Hand-over note, feed-axis motor

I visited a manufacturing group that runs several thousand CNC machine tools and repairs them in its own workshops. It needs an AC servo motor with a holding brake, an absolute encoder and a shaft coupling, about 3,000 a year.

**Duty.** 4 kW: 38.2 N m continuous at 1000 rpm, 107 N m peak, 2000 rpm top speed. The shaft tip must carry 1764 N sideways and 588 N endways. Bearings should last 20,000 running hours. There must be no rotational play between motor and feed screw while driving. With power off, the brake holds 72 N m.

**Supply.** The cabinets' drives give 200 V, 30 A continuous and 84 A peak. The brake gets 90 V DC, which can sag to 81 V. The encoder reads 17 bits a turn over a serial line and keeps its turn count from the cabinet's 3.6 V battery when the machine is off.

**Fit.** Pilot 114.3 h6, four M12 screws on a 200 mm circle, shaft end 42 h6 with 110 mm usable. The screw's plain 42 mm journal is 50 mm long and ends 170 mm in front of the mounting face. Existing plugs need MS3102 receptacles 32-17, 10SL-3 and 20-29, facing up. Room: 345 mm behind the mounting face, 170 mm above the axis without plugs, 100 mm to the sides and below. Mass with coupling: 42 kg at most, and fitters must be able to hoist it.

**Surroundings.** Coolant spray, oil and fine chips, up to 40 °C, with no clean cooling air. IP67, except at the shaft opening.

**Repair.** Their fitters want to change the encoder or the brake without drawing the rotor or touching the winding.

**Our side.** We are a motor works. Our winding machines lay wire through a needle 3 mm wide, and final assembly is by hand.

**Design reasoning**

**What the loads ask**

At 1000 rpm, 38.2 N m × 104.7 rad/s is 4.0 kW. The peak of 107 N m sizes the magnets and joints; the continuous torque sizes the copper. The 1764 N at the tip, 113 mm ahead of the mounting face, sizes the shaft and bearings.

A smaller motor behind a 3:1 gearbox would need only 12.7 N m, but would run at 6000 rpm. Its gears add play and another wearing unit, so the motor drives the screw directly.

**Torque inside a 180 mm square**

The flange is 180 mm square, which leaves room for a 160 mm stator with a 96 mm bore. With a 136 mm stack, the shear in the air gap is T/(2πr²L): 19 kPa at 38.2 N m and 54 kPa at 107 N m, reasonable for surface magnets without a fan.

Overlapping coils would cross at the stack's ends and stand out further. Twelve teeth, each with its own coil, and eight poles keep the coil ends to 11 mm. The slot mouth is 4 mm and the lane between neighbouring coils about 3.5 mm, so the 3 mm needle passes. A divider then parts the two phases in each slot.

Each phase has four coils in parallel, of 64 turns of 1.2 mm wire. At 30 A each coil carries 7.5 A, or 6.6 A/mm². A coil's 220 g of copper is about 22 m, 0.46 ohm when hot, so twelve coils lose 12 × 7.5² × 0.46 = 310 W.

I estimate 1.4 N m per ampere at rated current and 107 N m at 84 A, with the magnets warm. Cold, the motor should generate about 185 V at 2000 rpm, just inside the drive's 200 V, but without load. Both need testing, after the torque left at 2000 rpm is worked out.

**A rotor that runs smoothly**

Thirty-two NdFeB magnets sit in four rows on sintered steel sleeves, under an aramid band. The band is 95 mm across, which leaves a 0.5 mm gap. Twelve slots and eight poles cog every 15 degrees. The rows therefore lie 3.75 degrees to either side, 7.5 degrees apart, to cancel it. One sleeve serves both ways when turned over.

**Getting heat out without air**

A fan would clog with chips and oil, so the frame cools through fins on three sides. It is extruded in aluminium 6063. A casting with 1.2 degrees of draft would grow 4 mm a side over the 190 mm length, as much as the wall at the fins' roots.

The stack is shrunk and bonded in at 140 °C. On cooling by 120 K, aluminium shrinks more than steel by about 11.5 × 10⁻⁶ × 120 × 160 = 0.22 mm, and that grip does not depend on tolerances. At 107 N m the film's shear is only 0.03 MPa.

**Bearings and shaft**

The bearing centres are 232.5 mm apart, and the tip is 131.5 mm ahead of the front one. The side load puts 2.76 kN on the front bearing and 1.0 kN on the rear. A 6309 (about 53 kN rating) and a 6206 (19.5 kN) both give over 100,000 h at 1000 rpm under it. With 588 N endways and 220 N of preload added, the front one still gives about 79,000 h, or 39,000 h at 2000 rpm.

The front bearing locates the shaft. The rear one slides in its seat under a wave washer of about 220 N. Both run in steel liners, because the brackets are aluminium.

The C45 shaft bends most at the front circlip groove, 42.5 mm across: 1764 N × 119 mm gives 28 MPa, or 112 MPa with a circlip groove's notch factor of 4; C45 bears about 250 MPa reversing. Taken as a 50 mm bar, it bows about 0.013 mm between the bearings, small against the 0.5 mm gap.

**Holding 72 N m with power off**

Twelve springs of 156 N clamp a disc with two phenolic linings of 57 mm mean radius. At a static friction of 0.42 that holds 12 × 156 × 2 × 0.057 × 0.42 = 90 N m. The brake key is the tightest spot: 90 N m on a 20 mm radius, over 10 × 3 mm of straight flank, is 150 MPa, about half of C45's yield.

A brake outside the rear bracket would be quicker to reach, but needs another sealed housing. Inside, its magnet surrounds the front 11 mm of the rear bearing, which saves length. Shims set the gap to between 0.2 and 0.25 mm.

**Keeping coolant out**

O-rings seal both bracket spigots and the three receptacles; flat gaskets seal the encoder cover, pedestal and brake box. Each is squeezed by a fifth to a quarter, and under the flat gaskets and receptacles metal contact sets the squeeze.

The power leads leave through the frame, so the rear bracket comes off without disturbing them. All leads have slack, so a receptacle lifts for soldering.

**Making 3,000 a year**

The brackets are gravity die cast in A356, with 1.5 mm of stock on turned faces. The cover, pedestal and brake box have thinner walls and are pressure die cast in A380. At 816,000 laminations a year, a progressive die is justified. The coil insulators are moulded, and the slot liners and dividers sawn from extruded profile. Brake plates and the bearing keeper are laser cut, which needs no die.

**Bought in**

Bearings, magnets, wire, receptacles and O-rings are bought. So is the encoder: 17 bits a turn, its turn count kept by the cabinet's battery, with its own bearings and a spring plate, so our shaft's end float does not reach its optics.

The shaft ends are 57 mm apart. A jaw coupling's elastic insert would wear and loosen, so I take a steel bellows rated at 200 N m, with taper sleeves that clamp both 42 mm shafts without keys.

**Assembly and service**

The wound stator goes into the hot frame from the rear. The rotor, already in the front bracket, enters from the front. Brake hub and rear bearing follow, then the rear bracket with its brake, while the shaft is turned until the teeth engage. Connectors, encoder, cover and coupling come last.

To change the encoder, the fitter removes the cover, a plug, two screws and two set screws, and resets the zero afterwards. For the brake he also frees its receptacle (four M3 screws), unsolders two leads and takes out four M10 bolts and three M5 screws. The magnets then pull the rotor onto the bore, so he needs a thin shim in the gap, and draws it out once the rear bearing has entered its seat, before the bracket closes.

**Check against the brief**

- Continuous and peak torque, temperature at 40 °C, top speed on 200 V: to be tested. The temperature must first be estimated from the losses and the fins.
- Shaft loads: met, 112 MPa at the notch against 250 MPa. An inward push above about 220 N takes up the front bearing's axial play.
- 20,000 h: met by rating life; grease life to be tested.
- No play while driving: met for 107 N m; the sleeves' loosest press, 0.02 mm, carries some 900 N m, and the coupling 200 N m. When the brake holds, its teeth allow 0.4 mm at 34 mm radius, or 0.67 degrees, and the armature's notches up to 0.34 degrees more under high load.
- Brake: met, 90 N m new and 86 N m at a 0.4 mm worn gap. At a friction of 0.35 the worn brake would hold only 71 N m, so linings need an incoming test for at least 0.36.
- Release at 81 V: to be tested. Hot and worn to 0.4 mm, I estimate 1.83 kN of pull against 1.79 kN of spring, almost no margin. The gap must be reset earlier, at a wear still to be worked out.
- Encoder, shaft end (41.984 to 42.000 mm), journal and receptacles: met.
- Mounting face: met except for the pilot, whose tolerance of 0.025 mm must be narrowed to the 0.022 mm of h6.
- Room: met, with 311 mm behind the face, 150 mm above and 90 mm to the sides and below.
- Mass: met, an estimated 36.8 kg with coupling; two M8 eyebolts, rated 80 kg as a pair, take the hoist.
- IP67: not met yet. The shaft opening has only the bearing's seals. MS3102A isn't a sealed class, so the receptacles must be changed for a sealed class with the same inserts, and the motor then tested.
- Repair: met, with the shim and soldering named above.
- Needle width: met. Hand assembly: not shown; the magnets' pull as the rotor goes in has to be worked out, and may call for a guide besides the same shim.

Two more weak spots remain. The front liner's 0.08 mm press can be only 0.028 mm within its tolerances and then vanishes at about 45 °C, leaving the knurl to hold it; to last to 110 °C it must grow to 0.15 mm, and the rear liner's, which can vanish at about 70 °C, to 0.11 mm. And there is no winding temperature sensor; the drive must judge the load from the current. I have to ask the buyer whether it can read a thermistor, which should then be added.

design.py (build123d, millimetres) builds the pieces and their assembly, and ends with product, the parts list, where each made piece names the folder of its shop programs. Part 1 of 3:

FILE: design.py
"""AC servo motor, 4 kW, 38.2 N m at 1000 rpm, with holding brake, absolute encoder and bellows coupling.

Round pieces are built about Z, with Y up. A station is a distance behind the flange face.
"""
import functools
import math

from build123d import *


AXIS_HEIGHT = 90
DRAFT = 1.2
CAST_STOCK, DIE_CAST_STOCK = 1.5, 0.5
LEAD_IN = 0.5
SPIGOT_PLAY = 0.06
CORD, GROOVE_W, GROOVE_DEPTH = 2, 2.7, 1.55  # radial O-rings
FACE_CORD, FACE_GROOVE = 1.5, (2, 1.2)  # O-rings under the receptacles; width and depth of their grooves
GASKET_T, GASKET_GAP = 1, 0.8  # the cover's gasket, squeezed until metal meets metal
TOP_GASKET_T, RECESS_DEPTH, RECESS_R, GASKET_RIM, GASKET_ROOM = 1.5, 1.15, 3.5, 1, 0.3  # those under pedestal and brake box, likewise
GROMMET_WALL, GROMMET_FLANGE, GROMMET_LIP = 1.5, (1.4, 1.2), (0.7, 0.8)  # width and thickness

# Flange: 180 square, holes on PCD 200 for M12, pilot 114.3 h6
FLANGE, FLANGE_T, FLANGE_DIAGONAL, FLANGE_CORNER = 180, 18, 230, 30
MOUNT_PCD, MOUNT_HOLE, MOUNT_SPOT, FLANGE_EDGE = 200, 13.5, (25, 0.5), 1.5
FIXTURE_AT, FIXTURE_HOLE = (-56, 81), (6, 8)  # blind holes in the flange face, beside the mounting holes; their depth
PILOT_D, PILOT_H = 114.3, 3.2
RELIEF_R, RELIEF_DEPTH = (62, 76), 0.5
POCKET_R, POCKETS, POCKET_RIB = (31, 52), 8, 5  # in the pilot's face
FRONT_WEB, FRONT_RIB, FRONT_RIBS, FRONT_RIM_R = 9, 5, 8, 74
FRONT_HUB_R, FRONT_SPIGOT_L, SHAFT_HOLE = 58, 9, 46
BOLT_AT, BOLT_HOLE, BOLT_BORE, BOLT_SUNK, BOLT_THREAD = (-78, 44), 11, 17, 11, 23  # M10, four like a pinwheel

# Frame
FRAME_L, FLAT, LAND, DRUM_R, ROOT_R = 190, 89, 54, 85, 84
FRAME_END, RECESS_FLOOR = FLANGE_T + FRAME_L, FLAT - RECESS_DEPTH
LAND_STOCK = 0.5  # the land between the top grooves is extruded proud, and faced
FINS, FIN_PITCH, FIN_T, SHALLOW = 15, 7.5, 3, 3.5
TOP_GROOVE_AT, TOP_GROOVE_W, TOP_GROOVE_DEPTH = 31.75, 3.5, 9
RIB_PITCH, RIB_W, BOLD_RIB, FAINT_RIB = 1.6, 1.2, 0.4, 0.12
FRONT_SEAT_D, STATOR_D, REAR_SEAT_D, REAR_SEAT_L, EXTRUDED_BORE = 158, 160, 161, 9, 156
WINDOW_AT, WINDOW, WINDOW_GRIP = 193.5, (28, 13), 9.2  # for the phase leads
EARTH_AT, EARTH_TURN, EARTH_THREAD, LUG_REACH, TOP_THREAD = (12, 142), 190, 5.8, (12, 2.9), 6.5
LUG_T, LOCK_WASHER_T = 0.8, 0.5
EYEBOLTS, EYEBOLT_THREAD = ((-45, 102, 30), (45, 111, 38)), 17  # side, station, turn
EYE_D, EYE_WIRE, EYE_HEIGHT, EYE_COLLAR, EYE_SHANK = 32.6, 6.3, 20, (16, 5), 15  # ring, collar and shank as JIS B 1168 M8
PLATE_AT, PLATE = 78, (36, 26, 0.25)

# Bearings: bore, outside, width; clearance C3, as their inner rings sit tight and run warm
FRONT_BEARING, REAR_BEARING = (45, 100, 25), (30, 62, 16)
FRONT_BEARING_AT, REAR_BEARING_AT = 6, 243
LINER_WALL, LINER_PRESS, LINER_SLIDE, KEEPER_NIP = 3, 0.08, 0.01, 0.2
WAVE_WASHER, WAVES, WAVE_ROOM = (52, 61, 0.6), 4, 2.5  # 4.1 high when free, 140 N a millimetre
KEEPER, KEEPER_PCD, KEEPER_THREAD = (88, 134, 4), 118, 13.5
FRONT_BEARING_END = FRONT_BEARING_AT + FRONT_BEARING[2]
REAR_BEARING_END = REAR_BEARING_AT + REAR_BEARING[2]

# Stator: 12 teeth, concentrated coils
STACK_AT, LAMINATIONS, LAMINATION_T, STATOR_BORE, STATOR_PRESS = 50, 272, 0.5, 96, 0.1
STACK_L = LAMINATIONS * LAMINATION_T
STACK_END = STACK_AT + STACK_L
STATOR_LAND, BOND_DEPTH, BOND_RAMP = 15, 0.1, 3  # a land at each end of the frame's seat centres the stack, and a pocket between them keeps its epoxy
TEETH, TOOTH_W, SHOE_AT, YOKE_AT, SLOT_MOUTH, SLOT_R = 12, 13, 50, 70.5, 4, 1
PEG_AT, PEG_HOLE, FOOT_PAST = 74, 3, 3
FILM, FILM_PLAY, FILM_LIP, FILM_PAST = 0.5, 0.1, 4.7, 2
LINED = FILM + FILM_PLAY
COIL_FROM, COIL_TO, COIL_END, SADDLE_T, SADDLE_R, CHEEK_T = 51.6, 69.5, 11, 3.2, 1.2, 2
NEEDLE_LANE, DIVIDER_T, DIVIDER_PLAY = 3.6, 0.8, 0.1  # the winding needle, 3 wide, runs between the two coils of a slot

# Rotor: 8 poles
POLES, MAGNET_ROWS, MAGNET_W, MAGNET_T, CROWN_R = 8, 4, 28, 5, 30
SKEW = 3.75
ROW_SKEW = (SKEW, -SKEW, -SKEW, SKEW)  # half a cogging period apart, which cancels it
SLEEVE_D, BAND_T, RING_D, RING_T = 84, 0.5, 94, 6
ROW_L, MAGNET_RIB, MAGNET_PLAY, KEY_PLAY = STACK_L / MAGNET_ROWS, 1.2, 0.2, 0.1
MAGNET_END_PLAY = 0.3  # the ribs of the next sleeve, or a balance ring, close each end of a row
MAGNET_L = ROW_L - MAGNET_END_PLAY
ROTOR_KEY, BRAKE_KEY = (14, 9, 125, 5.5), (12, 8, 22, 5)  # DIN 6885 A: width, height, length, depth in the shaft

# Shaft: end 42 h6 x 110
SHAFT_D, SHAFT_TIP, SHAFT_USABLE = 42, 113, 110
COLLAR_D, SEAT_D, SEAT_PRESS, HUB_SEAT_D, NECK_D, TAIL_D = 56, 50, 0.05, 40, 20, 10
HUB_AT, HUB_L, TAIL_AT, TAIL_END = 196, 28, 274, 290
JOURNAL_PRESS, SLIP = 0.01, 0.02
CLIP_T, CLIP_SLOT, CLIP_DEPTH = 1.75, 1.85, 1.25  # DIN 471, 40 and 45

# Rear bracket, from its joint face
REAR_PLATE_T, DRUM_L, DRUM_BLEND, REAR_L, REAR_END_R, SEAT_END = 5, 36, 12, 51, 78.5, 59
LUG_FROM, LUG_L, LUG_SPOT, TOP_RIB_TO = 28, 44.5, 20, 44.5
REAR_FINS, REAR_FIN_T, REAR_FIN_TIP, REAR_FIN_END = 8, 4.4, 88, 80.5
BRAKE_PAD_W, BRAKE_PAD_L = 43, 44
BRAKE_LEAD_HOLE, BRAKE_LEAD_GRIP = 16, 12.6
REAR_SPIGOT_L, ROOM_R, FLOOR, REAR_HUB_D, BOSS_D = 7, 76.5, 46, 76, 14
COVER_SPIGOT_D, COVER_SPIGOT_L, NECK_HOLE = 80, 6.5, 21

# Brake: 72 N m, 90 V DC, 26 W; shims set its gap to between 0.2 and 0.25, and it may wear to 0.4
BRAKE_D, BRAKE_BODY_T, BRAKE_GAP, BRAKE_PCD, BRAKE_CLOCK = 148, 30, 0.2, 136, 22.5
BRAKE_COIL_R, BRAKE_COIL_DEPTH, LEAD_SLOT = (48, 62.5), 22.5, (4, 10)
BRAKE_SCREW_SUNK = (9, 2.5)
ARMATURE_T, BRAKE_PLATE_T, BRAKE_BORE = 7.5, 5.5, 74
DISC_D, DISC_T, LINING_BORE, LINING_T = 125, 2, 103, 1.5
SPACER_D, SPACER_BORE, SPACER_EDGE, NOTCH_W, SHIM_T, PLATE_THREAD = 10, 5.3, 0.3, 10.4, 0.5, 8
SPACER_L = BRAKE_GAP + ARMATURE_T + DISC_T + 2 * LINING_T - SHIM_T
SPRINGS, SPRING_D, SPRING_WIRE, SPRING_POCKET, SPRING_FREE, SPRING_COILS = 12, 8, 1.6, (8.5, 19), 23.5, 7
SPRING_L = SPRING_POCKET[1] + BRAKE_GAP
HUB_MODULE, HUB_TEETH, HUB_TEETH_L, HUB_NOSE, HUB_BOSS_D, TOOTH_PLAY = 2, 34, 16, (61, 3), 56, 0.2
BRAKE_BACK = FRAME_END + FLOOR
BRAKE_FACE = BRAKE_BACK - BRAKE_BODY_T

# Encoder cover, from its joint face
COVER_AT = FRAME_END + SEAT_END
COVER_FACE = COVER_AT + GASKET_GAP
COVER_L, COVER_R, COVER_WALL, COVER_FLANGE, COVER_FLANGE_R, COVER_FLANGE_T = 43.2, 42.7, 3.2, (74, 112), 47.5, 5.5
COVER_PAD_W, COVER_PAD_TOP = 41, 65.8
COVER_SCREWS = [(31, 50), (-31, 50), (-25, -50), (25, -50)]  # the lower two stand closer, so that the cover fits one way only
COVER_FINS, COVER_FIN_PITCH, COVER_FIN_T, COVER_FIN_TIP = 5, 9, 4, 47
COVER_RIBS, COVER_RIB_TIP = (34, 43, 52), 45
CHANNEL, CHANNEL_CROWN = (35.6, 57.4), (23, 61.8)  # width and top of the room inside the pad, whose shoulders take the receptacle's screws

# Encoder: a unit with bearings of its own, which rides on the shaft's tail; from its seat on the bracket's spigot
ENCODER_AT = COVER_AT + COVER_SPIGOT_L
ENCODER_D, ENCODER_FROM, ENCODER_TO, ENCODER_PCD, ENCODER_THREAD = 48, 10, 30, 60, 6.5
ENCODER_SHAFT_D, ENCODER_BORE_END, ENCODER_BEARING = 15, 23, (21, 14, 26)  # its hollow shaft; the bearings' diameter, start and end
ENCODER_COLLAR, SET_SCREWS, SET_SCREW_AT, SET_SCREW_L = (18, 2.5, 8.5), (45, 135), 5, 4
LEAF_T, LEAF_AT, LEAF_R, LEAF_W, LEAF_PAD = 0.3, 8, (17, 23), 8, 5  # the spring plate that keeps its case from turning
SOCKET_AT, SOCKET_WAYS, SOCKET_PITCH, SOCKET, PLUG_H, PLUG_GRIP = (21, 20), 7, 2, (4.5, 6), 8, 0.04  # JST PH, in the case's underside

# Receptacles MS3102A: station, top, thread, barrel, flange, flange thickness, hole square, hole, back diameter and length, pitch, wall, pin and its depth under the rim, bore of the O-ring
POWER = dict(at=174, top=150, d=50.8, barrel=22.2, flange=57.2, t=3.2, holes=44.5, hole=4.4, back=46, deep=14, pitch=25.4 / 18, wall=2.2, pin=5.7, sunk=2, ring=51)
BRAKE = dict(at=231, top=124, d=15.9, barrel=14.2, flange=25.4, t=2.8, holes=18.3, hole=3.2, back=15.5, deep=8, pitch=25.4 / 24, wall=1.7, pin=1.6, sunk=3, ring=18)
SIGNAL = dict(at=289, top=88, d=31.8, barrel=19, flange=38.1, t=3.2, holes=29.4, hole=3.2, back=28.6, deep=10, pitch=25.4 / 18, wall=1.9, pin=1.6, sunk=5, ring=33)
POWER_PINS = [(7.4, 7.4), (7.4, -7.4), (-7.4, -7.4), (-7.4, 7.4)]  # insert 32-17: A, B, C, D (earth)
BRAKE_PINS = [(2.4, 1.4), (0, -2.8), (-2.4, 1.4)]  # insert 10SL-3: A, B, C (spare)
SIGNAL_RINGS = ((8.8, range(0, 360, 30)), (4.1, (0, 65, 130, -130, -65)))  # insert 20-29, A to M and N to T: radius, and angles from the key
SIGNAL_PINS = [(r * math.sin(math.radians(a)), r * math.cos(math.radians(a))) for r, angles in SIGNAL_RINGS for a in angles]
SIGNAL_LETTERS, CUP_L = "ABCDEFGHJKLMNPRST", 5

# Slack in the leads, so that each receptacle lifts out for soldering and the cover comes off its plug
POWER_LEAD_D, BRAKE_LEAD_COIL, HARNESS_R = 3.6, (5.7, 78.8, 87.8), 34
POWER_LOOPS = [  # for each pin: points in the pedestal (forward, across, above the axis), and the way into the cup
    ([(-9.5, -15.5, 100), (11, -20.5, 96), (21.5, -8, 91.5), (18, 6, 96)], (-1.1, -0.7, 1)),
    ([(-15, 9, 92.5), (-1.5, 12, 97), (7.5, 7.5, 98.5), (10.5, 0, 101)], (-0.9, -0.9, 1)),
    ([(-16.5, 3, 93.5), (2, 16.5, 106), (26, 3.5, 101), (15, -17, 98.5)], (-0.6, 1.1, 1)),
    ([(12.5, 6, 91.5), (-2.5, -18.5, 91.5), (-19, -15.5, 92), (-22.5, -1.5, 97.5)], (1.4, 0, 1))]


def seat_of(receptacle):
    return receptacle["top"] - receptacle["barrel"] - receptacle["t"]


PEDESTAL_TOP, PEDESTAL_BACK, PEDESTAL_NOSE, PEDESTAL_WALL, PEDESTAL_HOLE, PEDESTAL_BOSS = 58, 33.5, 44, 4.5, 47.5, 11
PEDESTAL_W, PEDESTAL_H = 59.4, seat_of(POWER) - FLAT
BOX, BOX_WALL, BOX_ROOF, BOX_HOLE, BOX_SCREWS, BOX_BOSS = 42.8, 4, 4, 16, 32.4, 9
BOX_H, ROOF_BOSS = seat_of(BRAKE) - FLAT, (6.8, 8.5)
COVER_HOLE, RECEPTACLE_THREAD = 29.6, 6
PEDESTAL_RECESS = (GASKET_RIM - PEDESTAL_BACK, PEDESTAL_NOSE - GASKET_RIM, GASKET_RIM - PEDESTAL_W / 2, PEDESTAL_W / 2 - GASKET_RIM, RECESS_R)
BOX_RECESS = (GASKET_RIM - BOX / 2, BOX / 2 - GASKET_RIM, GASKET_RIM - BOX / 2, BOX / 2 - GASKET_RIM, RECESS_R)

# Bellows coupling, ahead of the flange face
COUPLING_AT, CLAMP_D, CLAMP_T, CLAMP_GAP, CLAMP_PCD, CLAMP_CLOCK, CLAMP_GRIP = 81, 72, 8, 4, 58, 22, 0.08
COUPLING_D, COUPLING_HUB_L, TAPER, JACK_L = 90, 16, (46, 49), 20
CUFF_RING_L, CUFF_RING_T = 13, 3  # the ring that holds the bellows on each hub; its thickness
FOLDS, FOLD_PITCH, FOLD_R, BELLOWS_WALL = 5, 12.5, (33, 44), 0.5
BELLOWS_CUFF = 1.5
BELLOWS_L = FOLDS * FOLD_PITCH + 2 * BELLOWS_CUFF

PITCH = {3: 0.5, 4: 0.7, 5: 0.8, 8: 1.25, 10: 1.5}
SLOPE = math.tan(math.radians(DRAFT))


def spun(point, angle):
    c, s = polar(1, angle)
    return point[0] * c - point[1] * s, point[0] * s + point[1] * c


def circle_of(diameter, count, start=0):
    return [polar(diameter / 2, start + 360 * k / count) for k in range(count)]


def square_of(width):
    return [(x * width / 2, y * width / 2) for x, y in ((1, 1), (-1, 1), (-1, -1), (1, -1))]


BOLTS = [spun(BOLT_AT, 90 * k) for k in range(4)]
REAR_BOLTS = [(-x, y) for x, y in BOLTS]
FIXTURE_HOLES = [spun(FIXTURE_AT, 90 * k) for k in range(4)]
MOUNT_HOLES, KEEPER_SCREWS = circle_of(MOUNT_PCD, 4, 45), circle_of(KEEPER_PCD, 4, 45)
BRAKE_SCREWS, SPACERS = circle_of(BRAKE_PCD, 3, BRAKE_CLOCK), circle_of(BRAKE_PCD, 3, BRAKE_CLOCK + 60)
SPRING_SEATS = circle_of(BRAKE_PCD, SPRINGS, BRAKE_CLOCK + 15)
BRAKE_BOSSES = [(-x, y) for x, y in BRAKE_SCREWS]
ENCODER_SCREWS = circle_of(ENCODER_PCD, 2, 90)


def half_section(points):
    """A half section (radius, z), to be revolved about Z."""
    with BuildSketch(Plane.XZ) as sketch:
        Polygon(*points, align=None)
    return sketch.sketch


def tube_section(bore, outside, z0, z1, edge=0.0):
    a, b = bore / 2, outside / 2
    if not edge:
        return half_section([(a, z0), (b, z0), (b, z1), (a, z1)])
    return half_section([(a + edge, z0), (b - edge, z0), (b, z0 + edge), (b, z1 - edge), (b - edge, z1), (a + edge, z1), (a, z1 - edge), (a, z0 + edge)])


def slab(x0, x1, y0, y1, radius, z=0.0):
    """A rectangle with round corners at height z."""
    with BuildSketch(Plane.XY.offset(z)) as sketch:
        with Locations(((x0 + x1) / 2, (y0 + y1) / 2)):
            RectangleRounded(x1 - x0, y1 - y0, radius)
    return sketch.sketch


def discs(points, diameter, z=0.0):
    with BuildSketch(Plane.XY.offset(z)) as sketch:
        with Locations(*points):
            Circle(diameter / 2)
    return sketch.sketch


def roots(part, z0, z1):
    """The edges along which the last feature meets the body, between two heights."""
    return part.edges(Select.NEW).filter_by(lambda edge: z0 + 0.01 < edge.center().Z < z1 - 0.01)


def drill_depth(d, thread):
    return thread + 1.6 * PITCH[d]


@functools.cache
def blind_thread(d, thread):
    """What drill and tap take out below z = 0: the thread at its major diameter, the core hole and its point."""
    core, depth = (d - PITCH[d]) / 2, drill_depth(d, thread)
    with BuildPart() as part:
        revolve(half_section([(0, 0), (d / 2, 0), (d / 2, -thread), (core, -thread), (core, -depth), (0, -depth - core / math.tan(math.radians(70)))]), Axis.Z)
    return part.part


def groove_diameter(receptacle):
    return receptacle["ring"] + FACE_CORD


def face_groove(receptacle):
    """What the cutter takes out below z = 0 for a receptacle's O-ring."""
    d, (width, depth) = groove_diameter(receptacle), FACE_GROOVE
    with BuildPart() as part:
        revolve(tube_section(d - width, d + width, -depth, 0), Axis.Z)
    return part.part


def upward(x, height, z):
    """A place on a face that looks up (+Y)."""
    return Location((x, height, z), (-90, 0, 0))


def under(x, y, z):
    """A place on a face that looks along -Z."""
    return Location((x, y, z), (180, 0, 0))


# ---------------------------------------------------------------- housing

@functools.cache
def frame_section():
    """The extruded section: finned on three sides, flat on top, finely ribbed in the corner recesses."""
    gap = FIN_PITCH - FIN_T
    with BuildSketch() as sketch:
        Rectangle(2 * FLAT, 2 * LAND)
        Rectangle(2 * LAND, 2 * FLAT)
        Rectangle(2 * TOP_GROOVE_AT, FLAT + LAND_STOCK, align=(Align.CENTER, Align.MIN))
        Circle(DRUM_R)
        for side in (0, 180, 270):
            for k in range(FINS - 1):
                across = (k - (FINS - 2) / 2) * FIN_PITCH
                root = math.sqrt(ROOT_R ** 2 - across ** 2) if abs(across) < BOLT_AT[1] - FIN_PITCH else FLAT - SHALLOW
                with Locations(Location(spun((root + 10, across), side), side)):
                    SlotOverall(20, gap, mode=Mode.SUBTRACT)
        with Locations((TOP_GROOVE_AT, FLAT), (-TOP_GROOVE_AT, FLAT)):
            SlotOverall(2 * TOP_GROOVE_DEPTH, TOP_GROOVE_W, rotation=90, mode=Mode.SUBTRACT)
        fillet([v for v in sketch.vertices() if max(abs(v.X), abs(v.Y)) > FLAT - 0.01], 0.7)
        faint = [Location((side * (TOP_GROOVE_AT + TOP_GROOVE_W + k * RIB_PITCH), FLAT), 90) for side in (1, -1) for k in range(9)]
        bold = []
        for corner in range(0, 360, 90):
            bold += [Location(polar(DRUM_R, a), a) for a in (corner + 45 + math.degrees(k * RIB_PITCH / DRUM_R) for k in range(-4, 5))]
            for along in (FLAT - (k + 1.5) * RIB_PITCH for k in range(13)):
                faint += [Location(spun((along, LAND), corner), corner + 90), Location(spun((LAND, along), corner), corner)]
        for places, depth in ((bold, BOLD_RIB), (faint, FAINT_RIB)):
            with Locations(*places):
                Polygon((-depth, 0), (depth, -RIB_W), (depth, RIB_W), align=None, mode=Mode.SUBTRACT)
        Circle(EXTRUDED_BORE / 2, mode=Mode.SUBTRACT)
    return sketch.sketch


def frame_z(station):
    return FRAME_END - station


BOND_FROM, BOND_TO = frame_z(STACK_END) + STATOR_LAND, frame_z(STACK_AT) - STATOR_LAND
BOND_POCKET = [(STATOR_D / 2, BOND_FROM), (STATOR_D / 2 + BOND_DEPTH, BOND_FROM + BOND_RAMP), (STATOR_D / 2 + BOND_DEPTH, BOND_TO - BOND_RAMP), (STATOR_D / 2, BOND_TO)]
FRAME_BORE = [(REAR_SEAT_D / 2 + 0.6, 0), (REAR_SEAT_D / 2, 1.2), (REAR_SEAT_D / 2, REAR_SEAT_L), (STATOR_D / 2, REAR_SEAT_L + 1.5), *BOND_POCKET,
              (STATOR_D / 2, frame_z(STACK_AT)), (FRONT_SEAT_D / 2, frame_z(STACK_AT)), (FRONT_SEAT_D / 2, FRAME_L - 1.5), (FRONT_SEAT_D / 2 + 0.6, FRAME_L)]
TOP_SCREWS = [(x, frame_z(POWER["at"]) + z) for x, z in square_of(POWER["holes"])]


def make_frame():
    with BuildPart() as part:
        extrude(frame_section(), FRAME_L)
        with Locations((0, FLAT, 0)):
            Box(2 * TOP_GROOVE_AT, 2 * LAND_STOCK, FRAME_L, align=(Align.CENTER, Align.MIN, Align.MIN), mode=Mode.SUBTRACT)
        revolve(half_section([(0, 0), *FRAME_BORE, (0, FRAME_L)]), Axis.Z, mode=Mode.SUBTRACT)
        with Locations(*[(x, y, FRAME_L) for x, y in BOLTS], *[under(x, y, 0) for x, y in BOLTS]):
            add(blind_thread(10, BOLT_THREAD), mode=Mode.SUBTRACT)
        with Locations(*[upward(x, FLAT, frame_z(station)) for x, station, _ in EYEBOLTS]):
            add(blind_thread(8, EYEBOLT_THREAD), mode=Mode.SUBTRACT)
        with BuildSketch(Plane(upward(0, RECESS_FLOOR, frame_z(POWER["at"])))):
            add(slab(*PEDESTAL_RECESS), rotation=-90)
        extrude(amount=TOP_GASKET_T, mode=Mode.SUBTRACT)
        with Locations(*[upward(x, RECESS_FLOOR, z) for x, z in TOP_SCREWS]):
            add(blind_thread(4, TOP_THREAD), mode=Mode.SUBTRACT)
        with Locations(upward(EARTH_AT[0], RECESS_FLOOR, frame_z(EARTH_AT[1]))):
            add(blind_thread(4, EARTH_THREAD), mode=Mode.SUBTRACT)
        with BuildSketch(Plane(upward(0, FLAT, frame_z(WINDOW_AT)))):
            SlotOverall(*WINDOW)
        extrude(amount=-15, mode=Mode.SUBTRACT)
    return part.part


FRONT_LINER_D, REAR_LINER_D = FRONT_BEARING[1] + 2 * LINER_WALL, REAR_BEARING[1] + 2 * LINER_WALL
FRONT_HUB_END = FRONT_BEARING_END - KEEPER_NIP
FRONT_SPIGOT_R, FRONT_SPIGOT_END = (FRONT_SEAT_D - SPIGOT_PLAY) / 2, FLANGE_T + FRONT_SPIGOT_L
FRONT_GROOVE_AT = FLANGE_T + 3
CLIP_ROOM = (41, FRONT_BEARING_AT - 2.5)
# Turned faces of the front bracket, each from the open end inward
FLANGE_FACE = [(PILOT_D / 2 - LEAD_IN, PILOT_H), (PILOT_D / 2, PILOT_H - LEAD_IN), (PILOT_D / 2, 0), (FLANGE_DIAGONAL / 2 + 2, 0)]
FRONT_SPIGOT = [(FRONT_SPIGOT_R - 1, -FRONT_SPIGOT_END), (FRONT_SPIGOT_R, 1 - FRONT_SPIGOT_END), (FRONT_SPIGOT_R, -FLANGE_T), (FLANGE_DIAGONAL / 2 + 2, -FLANGE_T)]
FRONT_BORE = [(FRONT_LINER_D / 2 + LEAD_IN, -FRONT_HUB_END), (FRONT_LINER_D / 2, LEAD_IN - FRONT_HUB_END), (FRONT_LINER_D / 2, -FRONT_BEARING_AT),
              (CLIP_ROOM[0], -FRONT_BEARING_AT), (CLIP_ROOM[0], -CLIP_ROOM[1]), (SHAFT_HOLE / 2, -CLIP_ROOM[1]), (SHAFT_HOLE / 2, PILOT_H + 2)]


@functools.cache
def front_casting():
    """The front bracket as cast; the die parts at the stock on the flange face."""
    s, top = CAST_STOCK, PILOT_H + CAST_STOCK
    with BuildPart() as part:
        with BuildSketch(Plane(under(0, 0, s))):
            RectangleRounded(FLANGE, FLANGE, FLANGE_CORNER)
        extrude(amount=FLANGE_T + 2 * s, taper=DRAFT)
        revolve(half_section([(0, s), (PILOT_D / 2 + s + 0.3, s), (PILOT_D / 2 + s, top), (0, top)]), Axis.Z)
        revolve(half_section([(RELIEF_R[0] - 1, s), (RELIEF_R[0], -RELIEF_DEPTH), (RELIEF_R[1] - 0.5, -RELIEF_DEPTH), (RELIEF_R[1] + 0.5, s)]), Axis.Z, mode=Mode.SUBTRACT)
        with BuildSketch(Plane(under(0, 0, top))) as pockets:
            Circle(POCKET_R[1])
            Circle(POCKET_R[0], mode=Mode.SUBTRACT)
            with PolarLocations(0, POCKETS // 2, angular_range=180):
                Rectangle(PILOT_D, POCKET_RIB, mode=Mode.SUBTRACT)
            fillet(pockets.vertices(), 3)
        extrude(amount=top, taper=5, mode=Mode.SUBTRACT)
        rim, hub = -FRONT_SPIGOT_END - s, -FRONT_HUB_END - s
        revolve(half_section([(0, -FLANGE_T), (FRONT_SPIGOT_R + s + 0.4, -FLANGE_T), (FRONT_SPIGOT_R + s, rim), (0, rim)]), Axis.Z)
        with BuildSketch(Plane.XZ) as trough:
            Polygon((0, rim), (FRONT_RIM_R, rim), (FRONT_RIM_R - 0.7, -FRONT_WEB), (0, -FRONT_WEB), align=None)
            fillet(trough.vertices().group_by(Axis.Y)[-1].sort_by(Axis.X)[-1], 3)
        revolve(axis=Axis.Z, mode=Mode.SUBTRACT)
        with BuildPart() as boss:
            with BuildSketch(Plane.XY.offset(hub)) as ears:
                Circle(FRONT_HUB_R - 1)
                with Locations(*KEEPER_SCREWS):
                    Circle(6.2)
                fillet([v for v in ears.vertices() if abs(math.hypot(v.X, v.Y) - FRONT_HUB_R + 1) < 0.01 and abs(v.Y) > 1], 4)
            extrude(amount=-hub - FRONT_WEB + 3)
            draft(boss.faces().filter_by(GeomType.CYLINDER), Plane(under(0, 0, hub)), 2)
        fillet(roots(part, hub, 0), 2)
        with BuildSketch(Plane(under(0, 0, -FRONT_WEB + 3))):
            with PolarLocations((FRONT_HUB_R + FRONT_RIM_R) / 2 - 0.5, FRONT_RIBS, 180 / FRONT_RIBS):
                Rectangle(FRONT_RIM_R - FRONT_HUB_R + 6, FRONT_RIB + 1)
        extrude(amount=FLANGE_T - FRONT_WEB + 3, taper=2)
        bore, hole = FRONT_LINER_D / 2 - s, SHAFT_HOLE / 2 - s
        revolve(half_section([(0, hub), (bore, hub), (bore - 0.8, -FRONT_BEARING_AT - s), (CLIP_ROOM[0] - s, -FRONT_BEARING_AT - s), (CLIP_ROOM[0] - 2 * s, -CLIP_ROOM[1] - s),
                         (hole, -CLIP_ROOM[1] - s), (hole - 0.4, s), (hole, top), (0, top)]), Axis.Z, mode=Mode.SUBTRACT)
    return part.part


def make_front_bracket():
    far = FLANGE_FACE[-1][0]
    with BuildPart() as part:
        add(front_casting())
        revolve(half_section([(0, PILOT_H), *FLANGE_FACE, (far, 10), (0, 10)]), Axis.Z, mode=Mode.SUBTRACT)
        revolve(half_section([(FRONT_RIM_R - 3, -FRONT_SPIGOT_END), *FRONT_SPIGOT, (far, -40), (FRONT_RIM_R - 3, -40)]), Axis.Z, mode=Mode.SUBTRACT)
        revolve(half_section([(0, -40), (FRONT_RIM_R, -40), (FRONT_RIM_R, -FRONT_HUB_END), *FRONT_BORE, (0, FRONT_BORE[-1][1])]), Axis.Z, mode=Mode.SUBTRACT)
        revolve(tube_section(2 * (FRONT_SPIGOT_R - GROOVE_DEPTH), FRONT_SEAT_D + 1, -FRONT_GROOVE_AT - GROOVE_W, -FRONT_GROOVE_AT), Axis.Z, mode=Mode.SUBTRACT)
        fillet([e for z in (0, -FLANGE_T) for e in part.edges().filter_by_position(Axis.Z, z - 0.01, z + 0.01) if e.position_at(0.5).length > FLANGE / 2 - 1], FLANGE_EDGE)
        with Locations(*[under(x, y, -FLANGE_T) for x, y in MOUNT_HOLES]):
            CounterBoreHole(MOUNT_HOLE / 2, MOUNT_SPOT[0] / 2, MOUNT_SPOT[1])
        with Locations(*FIXTURE_HOLES):
            Hole(FIXTURE_HOLE[0] / 2, FIXTURE_HOLE[1])
        with Locations(*BOLTS):
            CounterBoreHole(BOLT_HOLE / 2, BOLT_BORE / 2, BOLT_SUNK)
        with Locations(*[under(x, y, -FRONT_HUB_END) for x, y in KEEPER_SCREWS]):
            add(blind_thread(5, KEEPER_THREAD), mode=Mode.SUBTRACT)
    return part.part


REAR_SPIGOT_R, COVER_SPIGOT_R = (REAR_SEAT_D - SPIGOT_PLAY) / 2, (COVER_SPIGOT_D - SPIGOT_PLAY) / 2
REAR_HUB_END, REAR_BORE_END = REAR_BEARING_AT - FRAME_END, REAR_BEARING_END + WAVE_ROOM - FRAME_END
REAR_GROOVE_AT, COVER_SPIGOT_END, BRAKE_PILOT_D = 1.8, SEAT_END + COVER_SPIGOT_L, REAR_HUB_D - 0.1
BRAKE_SEAT_R, BRAKE_THREAD, COVER_THREAD, BOX_THREAD = BRAKE_D / 2 + 0.8, 9, 9, 7.5
# Turned faces of the rear bracket, each from the open end inward
REAR_SPIGOT = [(REAR_SPIGOT_R - 0.8, -REAR_SPIGOT_L), (REAR_SPIGOT_R, 0.8 - REAR_SPIGOT_L), (REAR_SPIGOT_R, 0), (math.hypot(FLAT, LAND) + 2, 0)]
REAR_BORE = [(REAR_LINER_D / 2 + LEAD_IN, REAR_HUB_END), (REAR_LINER_D / 2, REAR_HUB_END + LEAD_IN), (REAR_LINER_D / 2, REAR_BORE_END), (NECK_HOLE / 2, REAR_BORE_END), (NECK_HOLE / 2, COVER_SPIGOT_END + 3)]
COVER_SPIGOT = [(COVER_SPIGOT_R - 0.8, COVER_SPIGOT_END), (COVER_SPIGOT_R, COVER_SPIGOT_END - 0.8), (COVER_SPIGOT_R, SEAT_END), (REAR_END_R, SEAT_END)]
BOX_SEATS = [(x, BRAKE["at"] - FRAME_END + z) for x, z in square_of(BOX_SCREWS)]


def cover_outline(z, grow=0.0):
    """The joint face of the encoder cover: a round, and a rectangle whose corners take the screws."""
    with BuildSketch(Plane.XY.offset(z)) as sketch:
        RectangleRounded(COVER_FLANGE[0] + 2 * grow, COVER_FLANGE[1] + 2 * grow, 3 + grow)
        Circle(COVER_FLANGE_R + grow)
        fillet([v for v in sketch.vertices() if abs(math.hypot(v.X, v.Y) - COVER_FLANGE_R - grow) < 0.01 and abs(v.Y) > 1], 3)
    return sketch.sketch


@functools.cache
def rear_casting():
    """The rear bracket as cast, Z toward the encoder; the die parts at the stock on the joint face."""
    s, edge = CAST_STOCK, FLAT - 0.2
    with BuildPart() as fins:
        for across in ((k - REAR_FINS // 2) * FIN_PITCH for k in range(REAR_FINS)):
            with BuildPart():
                extrude(slab(DRUM_R - 20, REAR_FIN_TIP, across - REAR_FIN_T / 2, across + REAR_FIN_T / 2, 1.8, -s), REAR_L + s, taper=1)
                split(bisect_by=Plane((math.sqrt(REAR_FIN_END ** 2 - across ** 2), 0, REAR_L), z_dir=(2, 0, 1)), keep=Keep.BOTTOM)
    with BuildPart() as lug:
        extrude(slab(LAND - 4, edge, LUG_FROM, LAND, 1.5, -s), LUG_L + 2 * s, taper=DRAFT)
    with BuildPart() as part:
        with BuildSketch(Plane.XZ) as drum:
            Polygon((0, -s), (DRUM_R + 0.2, -s), (DRUM_R + 0.2 - (DRUM_L + s) * SLOPE, DRUM_L), (REAR_END_R, REAR_L), (0, REAR_L), align=None)
            fillet(drum.vertices().filter_by_position(Axis.Y, DRUM_L, DRUM_L), DRUM_BLEND)
        revolve(axis=Axis.Z)
        with PolarLocations(0, 4):
            add(lug.part)
        fillet(roots(part, 0, REAR_L), 2)
        extrude(slab(LUG_FROM - 1, TOP_RIB_TO + 0.5, LAND, edge, 1.5, -s), REAR_L + s, taper=DRAFT)
        fillet(roots(part, 0, REAR_L), 2)
        extrude(slab(-BRAKE_PAD_W / 2 - 1, BRAKE_PAD_W / 2 + 1, LAND, FLAT + s + 0.5, 1.2, -s), BRAKE_PAD_L + s, taper=DRAFT)
        fillet(roots(part, 0, REAR_L), 1.2)
        extrude(cover_outline(REAR_L - 1, 0.3), SEAT_END + s - REAR_L + 1, taper=2)
        extrude(slab(-COVER_PAD_W / 2 - 0.3, COVER_PAD_W / 2 + 0.3, 0, COVER_PAD_TOP + 0.3, 1.5, REAR_L - 1), SEAT_END + s - REAR_L + 1, taper=2)
        extrude(discs(BRAKE_BOSSES, BOSS_D + 0.6, REAR_L - 1), SEAT_END + s - REAR_L + 1, taper=2)
        end = part.faces().filter_by(Plane.XY).filter_by_position(Axis.Z, REAR_L, REAR_L)[0]
        fillet([e for wire in end.inner_wires() for e in wire.edges()], 1.5)
        with PolarLocations(0, 3, 180, 270):
            add(fins.part)
        fillet(roots(part, 0, REAR_L), 0.8)
        extrude(slab(-edge, edge, -LAND, LAND, 1.5, -s), REAR_PLATE_T + s, taper=DRAFT)
        extrude(slab(-LAND, LAND, -edge, edge, 1.5, -s), REAR_PLATE_T + s, taper=DRAFT)
        top, rim, hub = COVER_SPIGOT_END + s, -REAR_SPIGOT_L - s, REAR_HUB_END - s
        revolve(half_section([(0, SEAT_END), (COVER_SPIGOT_R + s + 0.3, SEAT_END), (COVER_SPIGOT_R + s, top), (0, top)]), Axis.Z)
        revolve(half_section([(0, rim), (REAR_SPIGOT_R + s, rim), (REAR_SPIGOT_R + s + 0.3, -s), (0, -s)]), Axis.Z)
        outer, bore = REAR_HUB_D / 2 + s, REAR_LINER_D / 2 - s
        revolve(half_section([(0, rim), (ROOM_R, rim), (ROOM_R - 1.2, FLOOR - s - 0.5), (ROOM_R - 1.7, FLOOR - s), (outer + 0.4, FLOOR - s), (outer, hub), (bore, hub),
                         (bore - 0.7, REAR_BORE_END - s), (NECK_HOLE / 2 - s, REAR_BORE_END - s), (NECK_HOLE / 2 - s - 0.5, top), (0, top)]), Axis.Z, mode=Mode.SUBTRACT)
    return part.part


def make_rear_bracket():
    far = REAR_SPIGOT[-1][0]
    with BuildPart() as part:
        add(rear_casting())
        revolve(half_section([(0, -REAR_SPIGOT_L), *REAR_SPIGOT, (far, -20), (0, -20)]), Axis.Z, mode=Mode.SUBTRACT)
        revolve(half_section([(0, 0), (BRAKE_SEAT_R, 0), (BRAKE_SEAT_R, FLOOR), (BRAKE_PILOT_D / 2, FLOOR), (BRAKE_PILOT_D / 2, REAR_HUB_END), *REAR_BORE, (0, REAR_BORE[-1][1])]), Axis.Z, mode=Mode.SUBTRACT)
        revolve(half_section([*COVER_SPIGOT, (REAR_END_R, 80), (0, 80), (0, COVER_SPIGOT_END)]), Axis.Z, mode=Mode.SUBTRACT)
        revolve(tube_section(2 * (REAR_SPIGOT_R - GROOVE_DEPTH), REAR_SEAT_D + 1, -REAR_GROOVE_AT - GROOVE_W, -REAR_GROOVE_AT), Axis.Z, mode=Mode.SUBTRACT)
        extrude(discs(REAR_BOLTS, LUG_SPOT, LUG_L), 10, mode=Mode.SUBTRACT)
        extrude(discs(REAR_BOLTS, BOLT_HOLE), LUG_L, mode=Mode.SUBTRACT)
        with Locations(*[(x, y, COVER_SPIGOT_END) for x, y in ENCODER_SCREWS]):
            add(blind_thread(3, ENCODER_THREAD), mode=Mode.SUBTRACT)
        with Locations(*[under(x, y, FLOOR) for x, y in BRAKE_BOSSES]):
            add(blind_thread(5, BRAKE_THREAD), mode=Mode.SUBTRACT)
        with Locations(*[(x, y, SEAT_END) for x, y in COVER_SCREWS]):
            add(blind_thread(4, COVER_THREAD), mode=Mode.SUBTRACT)
        with Locations(upward(0, FLAT, BRAKE["at"] - FRAME_END)):
            Box(2 * LAND, 2 * REAR_L, 5, align=(Align.CENTER, Align.CENTER, Align.MIN), mode=Mode.SUBTRACT)
            Hole(BRAKE_LEAD_HOLE / 2, FLAT - BRAKE_D / 2)
        with BuildSketch(Plane(upward(0, RECESS_FLOOR, BRAKE["at"] - FRAME_END))):
            add(slab(*BOX_RECESS))
        extrude(amount=TOP_GASKET_T, mode=Mode.SUBTRACT)
        with Locations(*[upward(x, RECESS_FLOOR, z) for x, z in BOX_SEATS]):
            add(blind_thread(3, BOX_THREAD), mode=Mode.SUBTRACT)
    return part.part


COVER_BORE = [(COVER_SPIGOT_D / 2 + 0.6, 0), (COVER_SPIGOT_D / 2, 1), (COVER_SPIGOT_D / 2, COVER_SPIGOT_L + 0.5), (COVER_SPIGOT_D / 2 - 1.5, COVER_SPIGOT_L + 2)]
SIGNAL_Z = SIGNAL["at"] - COVER_FACE
SIGNAL_SEATS = [(x, SIGNAL_Z + z) for x, z in square_of(SIGNAL["holes"])]


def cover_room():
    inner = COVER_R - COVER_WALL
    with BuildPart() as part:
        with BuildSketch(Plane.XZ) as room:
            Polygon((0, -DIE_CAST_STOCK), (inner, -DIE_CAST_STOCK), (inner - 1.2, COVER_L - COVER_WALL), (0, COVER_L - COVER_WALL), align=None)
            fillet(room.vertices().group_by(Axis.Y)[-1].sort_by(Axis.X)[-1], 1.5)
        revolve(axis=Axis.Z)
        for width, top in (CHANNEL, CHANNEL_CROWN):
            with BuildPart() as channel:
                extrude(slab(-width / 2, width / 2, 0, top, 1.8, -DIE_CAST_STOCK), COVER_L - COVER_WALL + DIE_CAST_STOCK, taper=1.3)
                fillet(channel.edges().group_by(Axis.Z)[-1], 0.7)
    return part.part


def cover_opening():
    with BuildPart() as part:
        with BuildSketch(Plane(Location((0, COVER_PAD_TOP + 2, SIGNAL_Z), (90, 0, 0)))):
            Circle(COVER_HOLE / 2 + 0.5)
        extrude(amount=COVER_PAD_TOP - CHANNEL[1] + 4, taper=3)
    return part.part


@functools.cache
def cover_casting():
    """The encoder cover as cast, Z toward its closed end; a slide forms the connector's opening."""
    s = DIE_CAST_STOCK
    with BuildPart() as fin:
        extrude(slab(COVER_R - 10, COVER_FIN_TIP, -COVER_FIN_T / 2, COVER_FIN_T / 2, 1.7, -s), COVER_L + s, taper=1)
    with BuildPart() as rib:
        extrude(slab(COVER_R - 10, COVER_RIB_TIP, -1.7, 1.7, 1.4, -s), COVER_L + s, taper=1)
    with BuildPart() as part:
        extrude(discs([(0, 0)], 2 * COVER_R, -s), COVER_L + s, taper=DRAFT)
        extrude(slab(-COVER_PAD_W / 2, COVER_PAD_W / 2, 0, COVER_PAD_TOP + 1.4, 1.5, -s), COVER_L + s, taper=DRAFT)
        fillet(roots(part, 0, COVER_L), 2.5)
        with Locations(*[Location(spun((0, (k - COVER_FINS // 2) * COVER_FIN_PITCH), side), side) for side in (0, 180) for k in range(COVER_FINS)]):
            add(fin.part)
        fillet(roots(part, 0, COVER_L), 0.8)
        with Locations(*[Rot(0, 0, side + way * angle) for side in (0, 180) for way in (1, -1) for angle in COVER_RIBS]):
            add(rib.part)
        fillet(roots(part, 0, COVER_L), 0.8)
        extrude(cover_outline(-s), COVER_FLANGE_T + s, taper=2)
        add(cover_room(), mode=Mode.SUBTRACT)
        add(cover_opening(), mode=Mode.SUBTRACT)
    return part.part


def make_encoder_cover():
    with BuildPart() as part:
        add(cover_casting())
        revolve(half_section([(0, -2), (80, -2), (80, 0), *COVER_BORE, (0, COVER_BORE[-1][1])]), Axis.Z, mode=Mode.SUBTRACT)
        extrude(discs(COVER_SCREWS, 4.5), COVER_FLANGE_T, mode=Mode.SUBTRACT)
        with Locations(upward(0, COVER_PAD_TOP, SIGNAL_Z)):
            Box(2 * COVER_L, 2 * COVER_L, 5, align=(Align.CENTER, Align.CENTER, Align.MIN), mode=Mode.SUBTRACT)
            add(face_groove(SIGNAL), mode=Mode.SUBTRACT)
        with Locations(*[upward(x, COVER_PAD_TOP, z) for x, z in SIGNAL_SEATS]):
            add(blind_thread(3, RECEPTACLE_THREAD), mode=Mode.SUBTRACT)
    return part.part


def cored_hole(d, z0, z1):
    """A hole that two pins form, meeting at half height."""
    flare = (z1 - z0) / 2 * math.tan(math.radians(1.5))
    with BuildPart() as part:
        revolve(half_section([(0, z0), (d / 2 + flare, z0), (d / 2, (z0 + z1) / 2), (d / 2 + flare, z1), (0, z1)]), Axis.Z)
    return part.part


@functools.cache
def pedestal_casting():
    """The power receptacle's pedestal as cast: Z up, its sloping nose toward +X."""
    z0, z1, w, half = -DIE_CAST_STOCK, PEDESTAL_H + DIE_CAST_STOCK, PEDESTAL_WALL, PEDESTAL_TOP / 2
    with BuildPart() as room:
        loft([slab(w - PEDESTAL_BACK, PEDESTAL_NOSE - w - 0.5, w - PEDESTAL_W / 2, PEDESTAL_W / 2 - w, 2, z0),
              slab(w - half - 0.4, half - w + 1.5, w - half + 0.1, half - w - 0.1, 2, PEDESTAL_H - w)], ruled=True)
        fillet(room.edges().group_by(Axis.Z)[-1], 1)
        with BuildSketch(Plane(under(0, 0, z1))):
            for x, y in square_of(POWER["holes"]):
                back = 0 if x > 0 else PEDESTAL_BOSS
                with Locations((x - back / 2, y + math.copysign(PEDESTAL_BOSS / 2, y))):
                    RectangleRounded(PEDESTAL_BOSS + 1 + back, 2 * PEDESTAL_BOSS + 1, PEDESTAL_BOSS / 2)
        extrude(amount=z1 - z0, taper=1.5, mode=Mode.SUBTRACT)
    with BuildPart() as part:
        loft([slab(-PEDESTAL_BACK, PEDESTAL_NOSE, -PEDESTAL_W / 2, PEDESTAL_W / 2, 4, z0), slab(-half, half, -half, half, 4, z1)], ruled=True)
        add(room.part, mode=Mode.SUBTRACT)
        extrude(discs([(0, 0)], PEDESTAL_HOLE + 0.6, PEDESTAL_H - w - 1), w + 2, taper=3, mode=Mode.SUBTRACT)
        with Locations(*square_of(POWER["holes"])):
            add(cored_hole(4.6, z0, z1), mode=Mode.SUBTRACT)
    return part.part


def make_power_pedestal():
    with BuildPart() as part:
        add(pedestal_casting())
        split(bisect_by=Plane.XY)
        split(bisect_by=Plane.XY.offset(PEDESTAL_H), keep=Keep.BOTTOM)
        with Locations((0, 0, PEDESTAL_H)):
            add(face_groove(POWER), mode=Mode.SUBTRACT)
    return part.part


@functools.cache
def box_casting():
    """The box that carries the brake's receptacle, as cast, Z up."""
    z0, z1, half = -DIE_CAST_STOCK, BOX_H + DIE_CAST_STOCK, BOX / 2
    with BuildPart() as room:
        extrude(slab(BOX_WALL - half, half - BOX_WALL, BOX_WALL - half, half - BOX_WALL, 2, z0), BOX_H - BOX_ROOF - z0, taper=3)
        fillet(room.edges().group_by(Axis.Z)[-1], 0.8)
        with BuildSketch(Plane(under(0, 0, BOX_H))):
            with GridLocations(BOX_SCREWS + BOX_BOSS, BOX_SCREWS + BOX_BOSS, 2, 2):
                RectangleRounded(2 * BOX_BOSS + 1.5, 2 * BOX_BOSS + 1.5, BOX_BOSS / 2 + 0.7)
        extrude(amount=BOX_H - z0, taper=3, mode=Mode.SUBTRACT)
        with BuildSketch(Plane(under(0, 0, BOX_H))):
            for near, far in zip(square_of(BRAKE["holes"]), square_of(BOX_SCREWS)):
                SlotArc(Edge.make_line(near, far), ROOF_BOSS[0])
        extrude(amount=ROOF_BOSS[1], taper=3, mode=Mode.SUBTRACT)
    with BuildPart() as part:
        extrude(slab(-half, half, -half, half, 2.5, z0), z1 - z0, taper=1.5)
        add(room.part, mode=Mode.SUBTRACT)
        extrude(discs([(0, 0)], BOX_HOLE + 0.6, BOX_H - BOX_ROOF - 1), BOX_ROOF + 2, taper=3, mode=Mode.SUBTRACT)
        with Locations(*square_of(BOX_SCREWS)):
            add(cored_hole(3.5, z0, z1), mode=Mode.SUBTRACT)
    return part.part


def make_brake_box():
    with BuildPart() as part:
        add(box_casting())
        split(bisect_by=Plane.XY)
        split(bisect_by=Plane.XY.offset(BOX_H), keep=Keep.BOTTOM)
        with Locations((0, 0, BOX_H)):
            add(face_groove(BRAKE), mode=Mode.SUBTRACT)
            with Locations(*square_of(BRAKE["holes"])):
                add(blind_thread(3, RECEPTACLE_THREAD), mode=Mode.SUBTRACT)
    return part.part

def lying_in(recess):
    x0, x1, y0, y1, radius = recess
    return x0 + GASKET_ROOM, x1 - GASKET_ROOM, y0 + GASKET_ROOM, y1 - GASKET_ROOM, radius


# Gaskets: outline, opening, screws, screw holes
PEDESTAL_GASKET = (lying_in(PEDESTAL_RECESS), (-28, 39, -17, 17, 3), square_of(POWER["holes"]), 4.5)
BOX_GASKET = (lying_in(BOX_RECESS), (-11.5, 11.5, -11.5, 11.5, 4), square_of(BOX_SCREWS), 3.4)
WASHER = (4.3, 9)  # ISO 7089 M4: four lie in the cover's gasket and limit its squeeze


def gasket(outline, opening, screws, hole):
    with BuildPart() as part:
        extrude(slab(*outline), TOP_GASKET_T)
        extrude(slab(*opening), TOP_GASKET_T, mode=Mode.SUBTRACT)
        extrude(discs(screws, hole), TOP_GASKET_T, mode=Mode.SUBTRACT)
    return part.part


def make_pedestal_gasket():
    return gasket(*PEDESTAL_GASKET)


def make_box_gasket():
    return gasket(*BOX_GASKET)


def make_cover_gasket():
    with BuildPart() as part:
        extrude(cover_outline(0), GASKET_T)
        extrude(slab(-COVER_PAD_W / 2 - 1, COVER_PAD_W / 2 + 1, 0, COVER_PAD_TOP, 1.5), GASKET_T)
        extrude(discs([(0, 0)], COVER_SPIGOT_D + 0.5), GASKET_T, mode=Mode.SUBTRACT)
        extrude(slab(-CHANNEL[0] / 2, CHANNEL[0] / 2, 0, CHANNEL_CROWN[1], 1.8), GASKET_T, mode=Mode.SUBTRACT)
        extrude(discs(COVER_SCREWS, WASHER[1]), GASKET_T, mode=Mode.SUBTRACT)
    return part.part


def grommet(length, width, grip):
    """Lines a hole through a wall: a flange on z = 0, and a lip that springs out under the wall."""
    with BuildPart() as part:
        for grow, z, height in ((0, -grip, grip), (GROMMET_FLANGE[0], 0, GROMMET_FLANGE[1]), (GROMMET_LIP[0], -grip - GROMMET_LIP[1], GROMMET_LIP[1])):
            with BuildSketch(Plane.XY.offset(z)):
                SlotOverall(length + 2 * grow, width + 2 * grow)
                SlotOverall(length - 2 * GROMMET_WALL, width - 2 * GROMMET_WALL, mode=Mode.SUBTRACT)
            extrude(amount=height)
    return part.part


def make_phase_grommet():
    return grommet(*WINDOW, WINDOW_GRIP)


def make_brake_grommet():
    return grommet(BRAKE_LEAD_HOLE, BRAKE_LEAD_HOLE, BRAKE_LEAD_GRIP)


PLATE_OUTLINE = (-PLATE[0] / 2, PLATE[0] / 2, -PLATE[1] / 2, PLATE[1] / 2, 1.5)


def make_rating_plate():
    with BuildPart() as part:
        extrude(slab(*PLATE_OUTLINE), PLATE[2])
    return part.part


# The liners are knurled outside. Their bores are finished once they are pressed in, true to the bracket's spigot
FRONT_LINER = (FRONT_BEARING[1], FRONT_LINER_D + LINER_PRESS, FRONT_HUB_END - FRONT_BEARING_AT)
REAR_LINER = (REAR_BEARING[1] + LINER_SLIDE, REAR_LINER_D + LINER_PRESS, REAR_BORE_END - REAR_HUB_END)


def ring(bore, outside, length, edge=0.0):
    with BuildPart() as part:
        revolve(tube_section(bore, outside, 0, length, edge), Axis.Z)
    return part.part


def make_front_liner():
    return ring(*FRONT_LINER, LEAD_IN)


def make_rear_liner():
    return ring(*REAR_LINER, LEAD_IN)


SUNK_HEAD = 11.2  # ISO 10642 M5


def make_bearing_keeper():
    with BuildPart() as part:
        revolve(tube_section(KEEPER[0], KEEPER[1], 0, KEEPER[2]), Axis.Z)
        with Locations(*[(x, y, KEEPER[2]) for x, y in KEEPER_SCREWS]):
            CounterSinkHole(5.5 / 2, SUNK_HEAD / 2, counter_sink_angle=90)
    return part.part


# ---------------------------------------------------------------- stator

HALF_SLOT = 180 / TEETH
SLOT_TAN = math.tan(math.radians(HALF_SLOT))


def slot_corners(inset=0.0):
    """One side of a slot that lies about +X: the tooth's flank at the shoe and at the yoke, and the middle of the slot's back."""
    flank = -TOOTH_W / 2 - inset
    return [spun((SHOE_AT + inset, flank), HALF_SLOT), spun((YOKE_AT - inset, flank), HALF_SLOT), ((YOKE_AT - inset) / math.cos(math.radians(HALF_SLOT)), 0)]


def slot_outline():
    """The slot's punch: corners (x, y, radius), reaching into the bore."""
    lip = (SHOE_AT - SLOT_MOUTH / 2 * math.sin(math.radians(HALF_SLOT))) / math.cos(math.radians(HALF_SLOT))
    shoe, yoke, back = slot_corners()
    side = [(STATOR_BORE / 2 - 2, SLOT_MOUTH / 2, 0.5), (lip, SLOT_MOUTH / 2, 0.5), (*shoe, SLOT_R), (*yoke, SLOT_R)]
    return [*[(x, -y, r) for x, y, r in side], (*back, SLOT_R), *side[::-1]]


def make_stator_lamination():
    with BuildSketch() as slot:
        Polygon(*[(x, y) for x, y, _ in slot_outline()], align=None)
        for x, y, r in slot_outline():
            fillet(slot.vertices().sort_by_distance((x, y, 0))[0], r)
    with BuildPart() as part:
        with BuildSketch():
            Circle((STATOR_D + STATOR_PRESS) / 2)
            Circle(STATOR_BORE / 2, mode=Mode.SUBTRACT)
            with PolarLocations(0, TEETH, HALF_SLOT):
                add(slot.sketch, mode=Mode.SUBTRACT)
            with PolarLocations(PEG_AT, TEETH):
                Circle(PEG_HOLE / 2, mode=Mode.SUBTRACT)
        extrude(amount=LAMINATION_T)
    return part.part


def liner_line(inset):
    side = [spun((SHOE_AT + inset, -TOOTH_W / 2 - FILM_LIP), HALF_SLOT), *slot_corners(inset)]
    return [*[(x, -y) for x, y in side[:-1]], *side[::-1]]


def make_slot_liner():
    """It stands past both ends of the stack, which gives the winding its creepage distance."""
    with BuildPart() as part:
        with BuildSketch():
            with BuildLine():
                FilletPolyline(*liner_line(FILM_PLAY), radius=SLOT_R)
                FilletPolyline(*liner_line(LINED), radius=SLOT_R - FILM)
                for end in (0, -1):
                    Line(liner_line(FILM_PLAY)[end], liner_line(LINED)[end])
            make_face()
        extrude(amount=STACK_L + 2 * FILM_PAST)
    return part.part


def make_slot_divider():
    """Pushed in after winding: its web parts the two phases of a slot, and its wings lap the liner's lips and shut the slot's mouth."""
    front, cos = SHOE_AT + LINED + DIVIDER_PLAY, math.cos(math.radians(HALF_SLOT))
    back, tip, half = front + DIVIDER_T, -TOOTH_W / 2 - LINED - FILM, DIVIDER_T / 2
    side = [spun((front, tip), HALF_SLOT), spun((back, tip), HALF_SLOT), (back / cos - half * SLOT_TAN, half), ((YOKE_AT - LINED) / cos - FILM, half)]
    with BuildPart() as part:
        with BuildSketch() as section:
            Polygon(*[(x, -y) for x, y in side], *side[::-1], (front / cos, 0), align=None)
            fillet(section.vertices(), 0.3)
        extrude(amount=STACK_L + 2 * FILM_PAST)
    return part.part


def make_coil_insulator():
    """Caps one end of a tooth that lies along +X: a saddle under the wire, two cheeks and a locating peg."""
    half, seat = TOOTH_W / 2, TOOTH_W / 2 - 0.3
    with BuildPart() as part:
        with BuildSketch(Plane.YZ.offset(COIL_FROM - 1)) as saddle:
            Polygon((-seat, 0), (seat, 0), (seat - 0.05, SADDLE_T), (0.05 - seat, SADDLE_T), align=None)
            fillet(saddle.vertices().group_by(Axis.Y)[-1], SADDLE_R)
        extrude(amount=COIL_TO - COIL_FROM + 2)
        extrude(slab(COIL_FROM - CHEEK_T, COIL_FROM, -half, half, 0.6), COIL_END - 1, taper=1)
        extrude(slab(COIL_TO, COIL_TO + CHEEK_T, -half, half, 0.6), COIL_END - 3, taper=1)
        extrude(slab(COIL_TO + 0.5, PEG_AT + FOOT_PAST, -PEG_HOLE, PEG_HOLE, 0.6), CHEEK_T, taper=1)
        with BuildSketch(Plane(under(PEG_AT, 0, 0))):
            Circle(PEG_HOLE / 2 - 0.05)
        extrude(amount=2, taper=2)
    return part.part


def make_stator_coil():
    """The winding on one tooth, which lies along +X; it fills each slot beside it up to the needle's lane."""
    with BuildPart() as part:
        for along in (COIL_FROM, COIL_TO):
            with BuildSketch(Plane.YZ.offset(along)):
                RectangleRounded(2 * along * SLOT_TAN - NEEDLE_LANE, STACK_L + 2 * COIL_END, COIL_END - 3)
        loft(ruled=True)
        with BuildSketch(Plane.YZ):
            RectangleRounded(TOOTH_W + 2 * LINED, STACK_L + 2 * SADDLE_T, SADDLE_R)
        extrude(amount=STATOR_D / 2, mode=Mode.SUBTRACT)
    return part.part


# ---------------------------------------------------------------- rotor

RING_AT = STACK_AT - RING_T
# Steps of the shaft, from the tip: diameter, and the z at which it ends
SHAFT_STEPS = [(SHAFT_D - 0.01, SHAFT_TIP - SHAFT_USABLE), (FRONT_BEARING[0] + JOURNAL_PRESS, -FRONT_BEARING_END), (COLLAR_D, -RING_AT), (SEAT_D + SEAT_PRESS, -HUB_AT),
               (HUB_SEAT_D - SLIP, -REAR_BEARING_AT), (REAR_BEARING[0] + JOURNAL_PRESS, -REAR_BEARING_END), (NECK_D, -TAIL_AT), (TAIL_D - SLIP, -TAIL_END)]
CLIP_GROOVES = [(FRONT_BEARING[0] - 2 * CLIP_DEPTH, -FRONT_BEARING_AT), (HUB_SEAT_D - 2 * CLIP_DEPTH, -HUB_AT - HUB_L - CLIP_SLOT)]  # diameter, lower z
KEYWAYS = [(ROTOR_KEY, SEAT_D, -STACK_AT - STACK_L / 2), (BRAKE_KEY, HUB_SEAT_D, -HUB_AT - HUB_L / 2)]
CENTRE_HOLE = (6, 60)


def shaft_profile(stock=None):
    """Radius and z from the tip to the tail, with a lead-in on each outer corner; stock: what is left on the radius for grinding, by diameter."""
    points, z0 = [], SHAFT_TIP
    sizes = [0, *[d for d, _ in SHAFT_STEPS], 0]
    for k, (d, z1) in enumerate(SHAFT_STEPS):
        more = (stock or {}).get(d, 0)
        r, edge = d / 2 + more, LEAD_IN + more
        points += [(r - edge, z0), (r, z0 - edge)] if d > sizes[k] else [(r, z0)]
        points += [(r, z1 + edge), (r - edge, z1)] if d > sizes[k + 2] else [(r, z1)]
        z0 = z1
    return points


def make_shaft():
    mouth = CENTRE_HOLE[0] / 2
    deep = mouth / math.tan(math.radians(CENTRE_HOLE[1] / 2))
    with BuildPart() as part:
        revolve(half_section([(0, SHAFT_TIP - deep), (mouth, SHAFT_TIP), *shaft_profile(), (mouth, -TAIL_END), (0, deep - TAIL_END)]), Axis.Z)
        for d, z in CLIP_GROOVES:
            revolve(tube_section(d, d + 4, z, z + CLIP_SLOT), Axis.Z, mode=Mode.SUBTRACT)
        for (width, _, length, depth), d, z in KEYWAYS:
            with BuildSketch(Plane(upward(0, d / 2 - depth, z))):
                SlotOverall(length, width, rotation=90)
            extrude(amount=depth + 1, mode=Mode.SUBTRACT)
    return part.part


def keyway_top(key, d):
    return d / 2 - key[3] + key[1] + 0.3
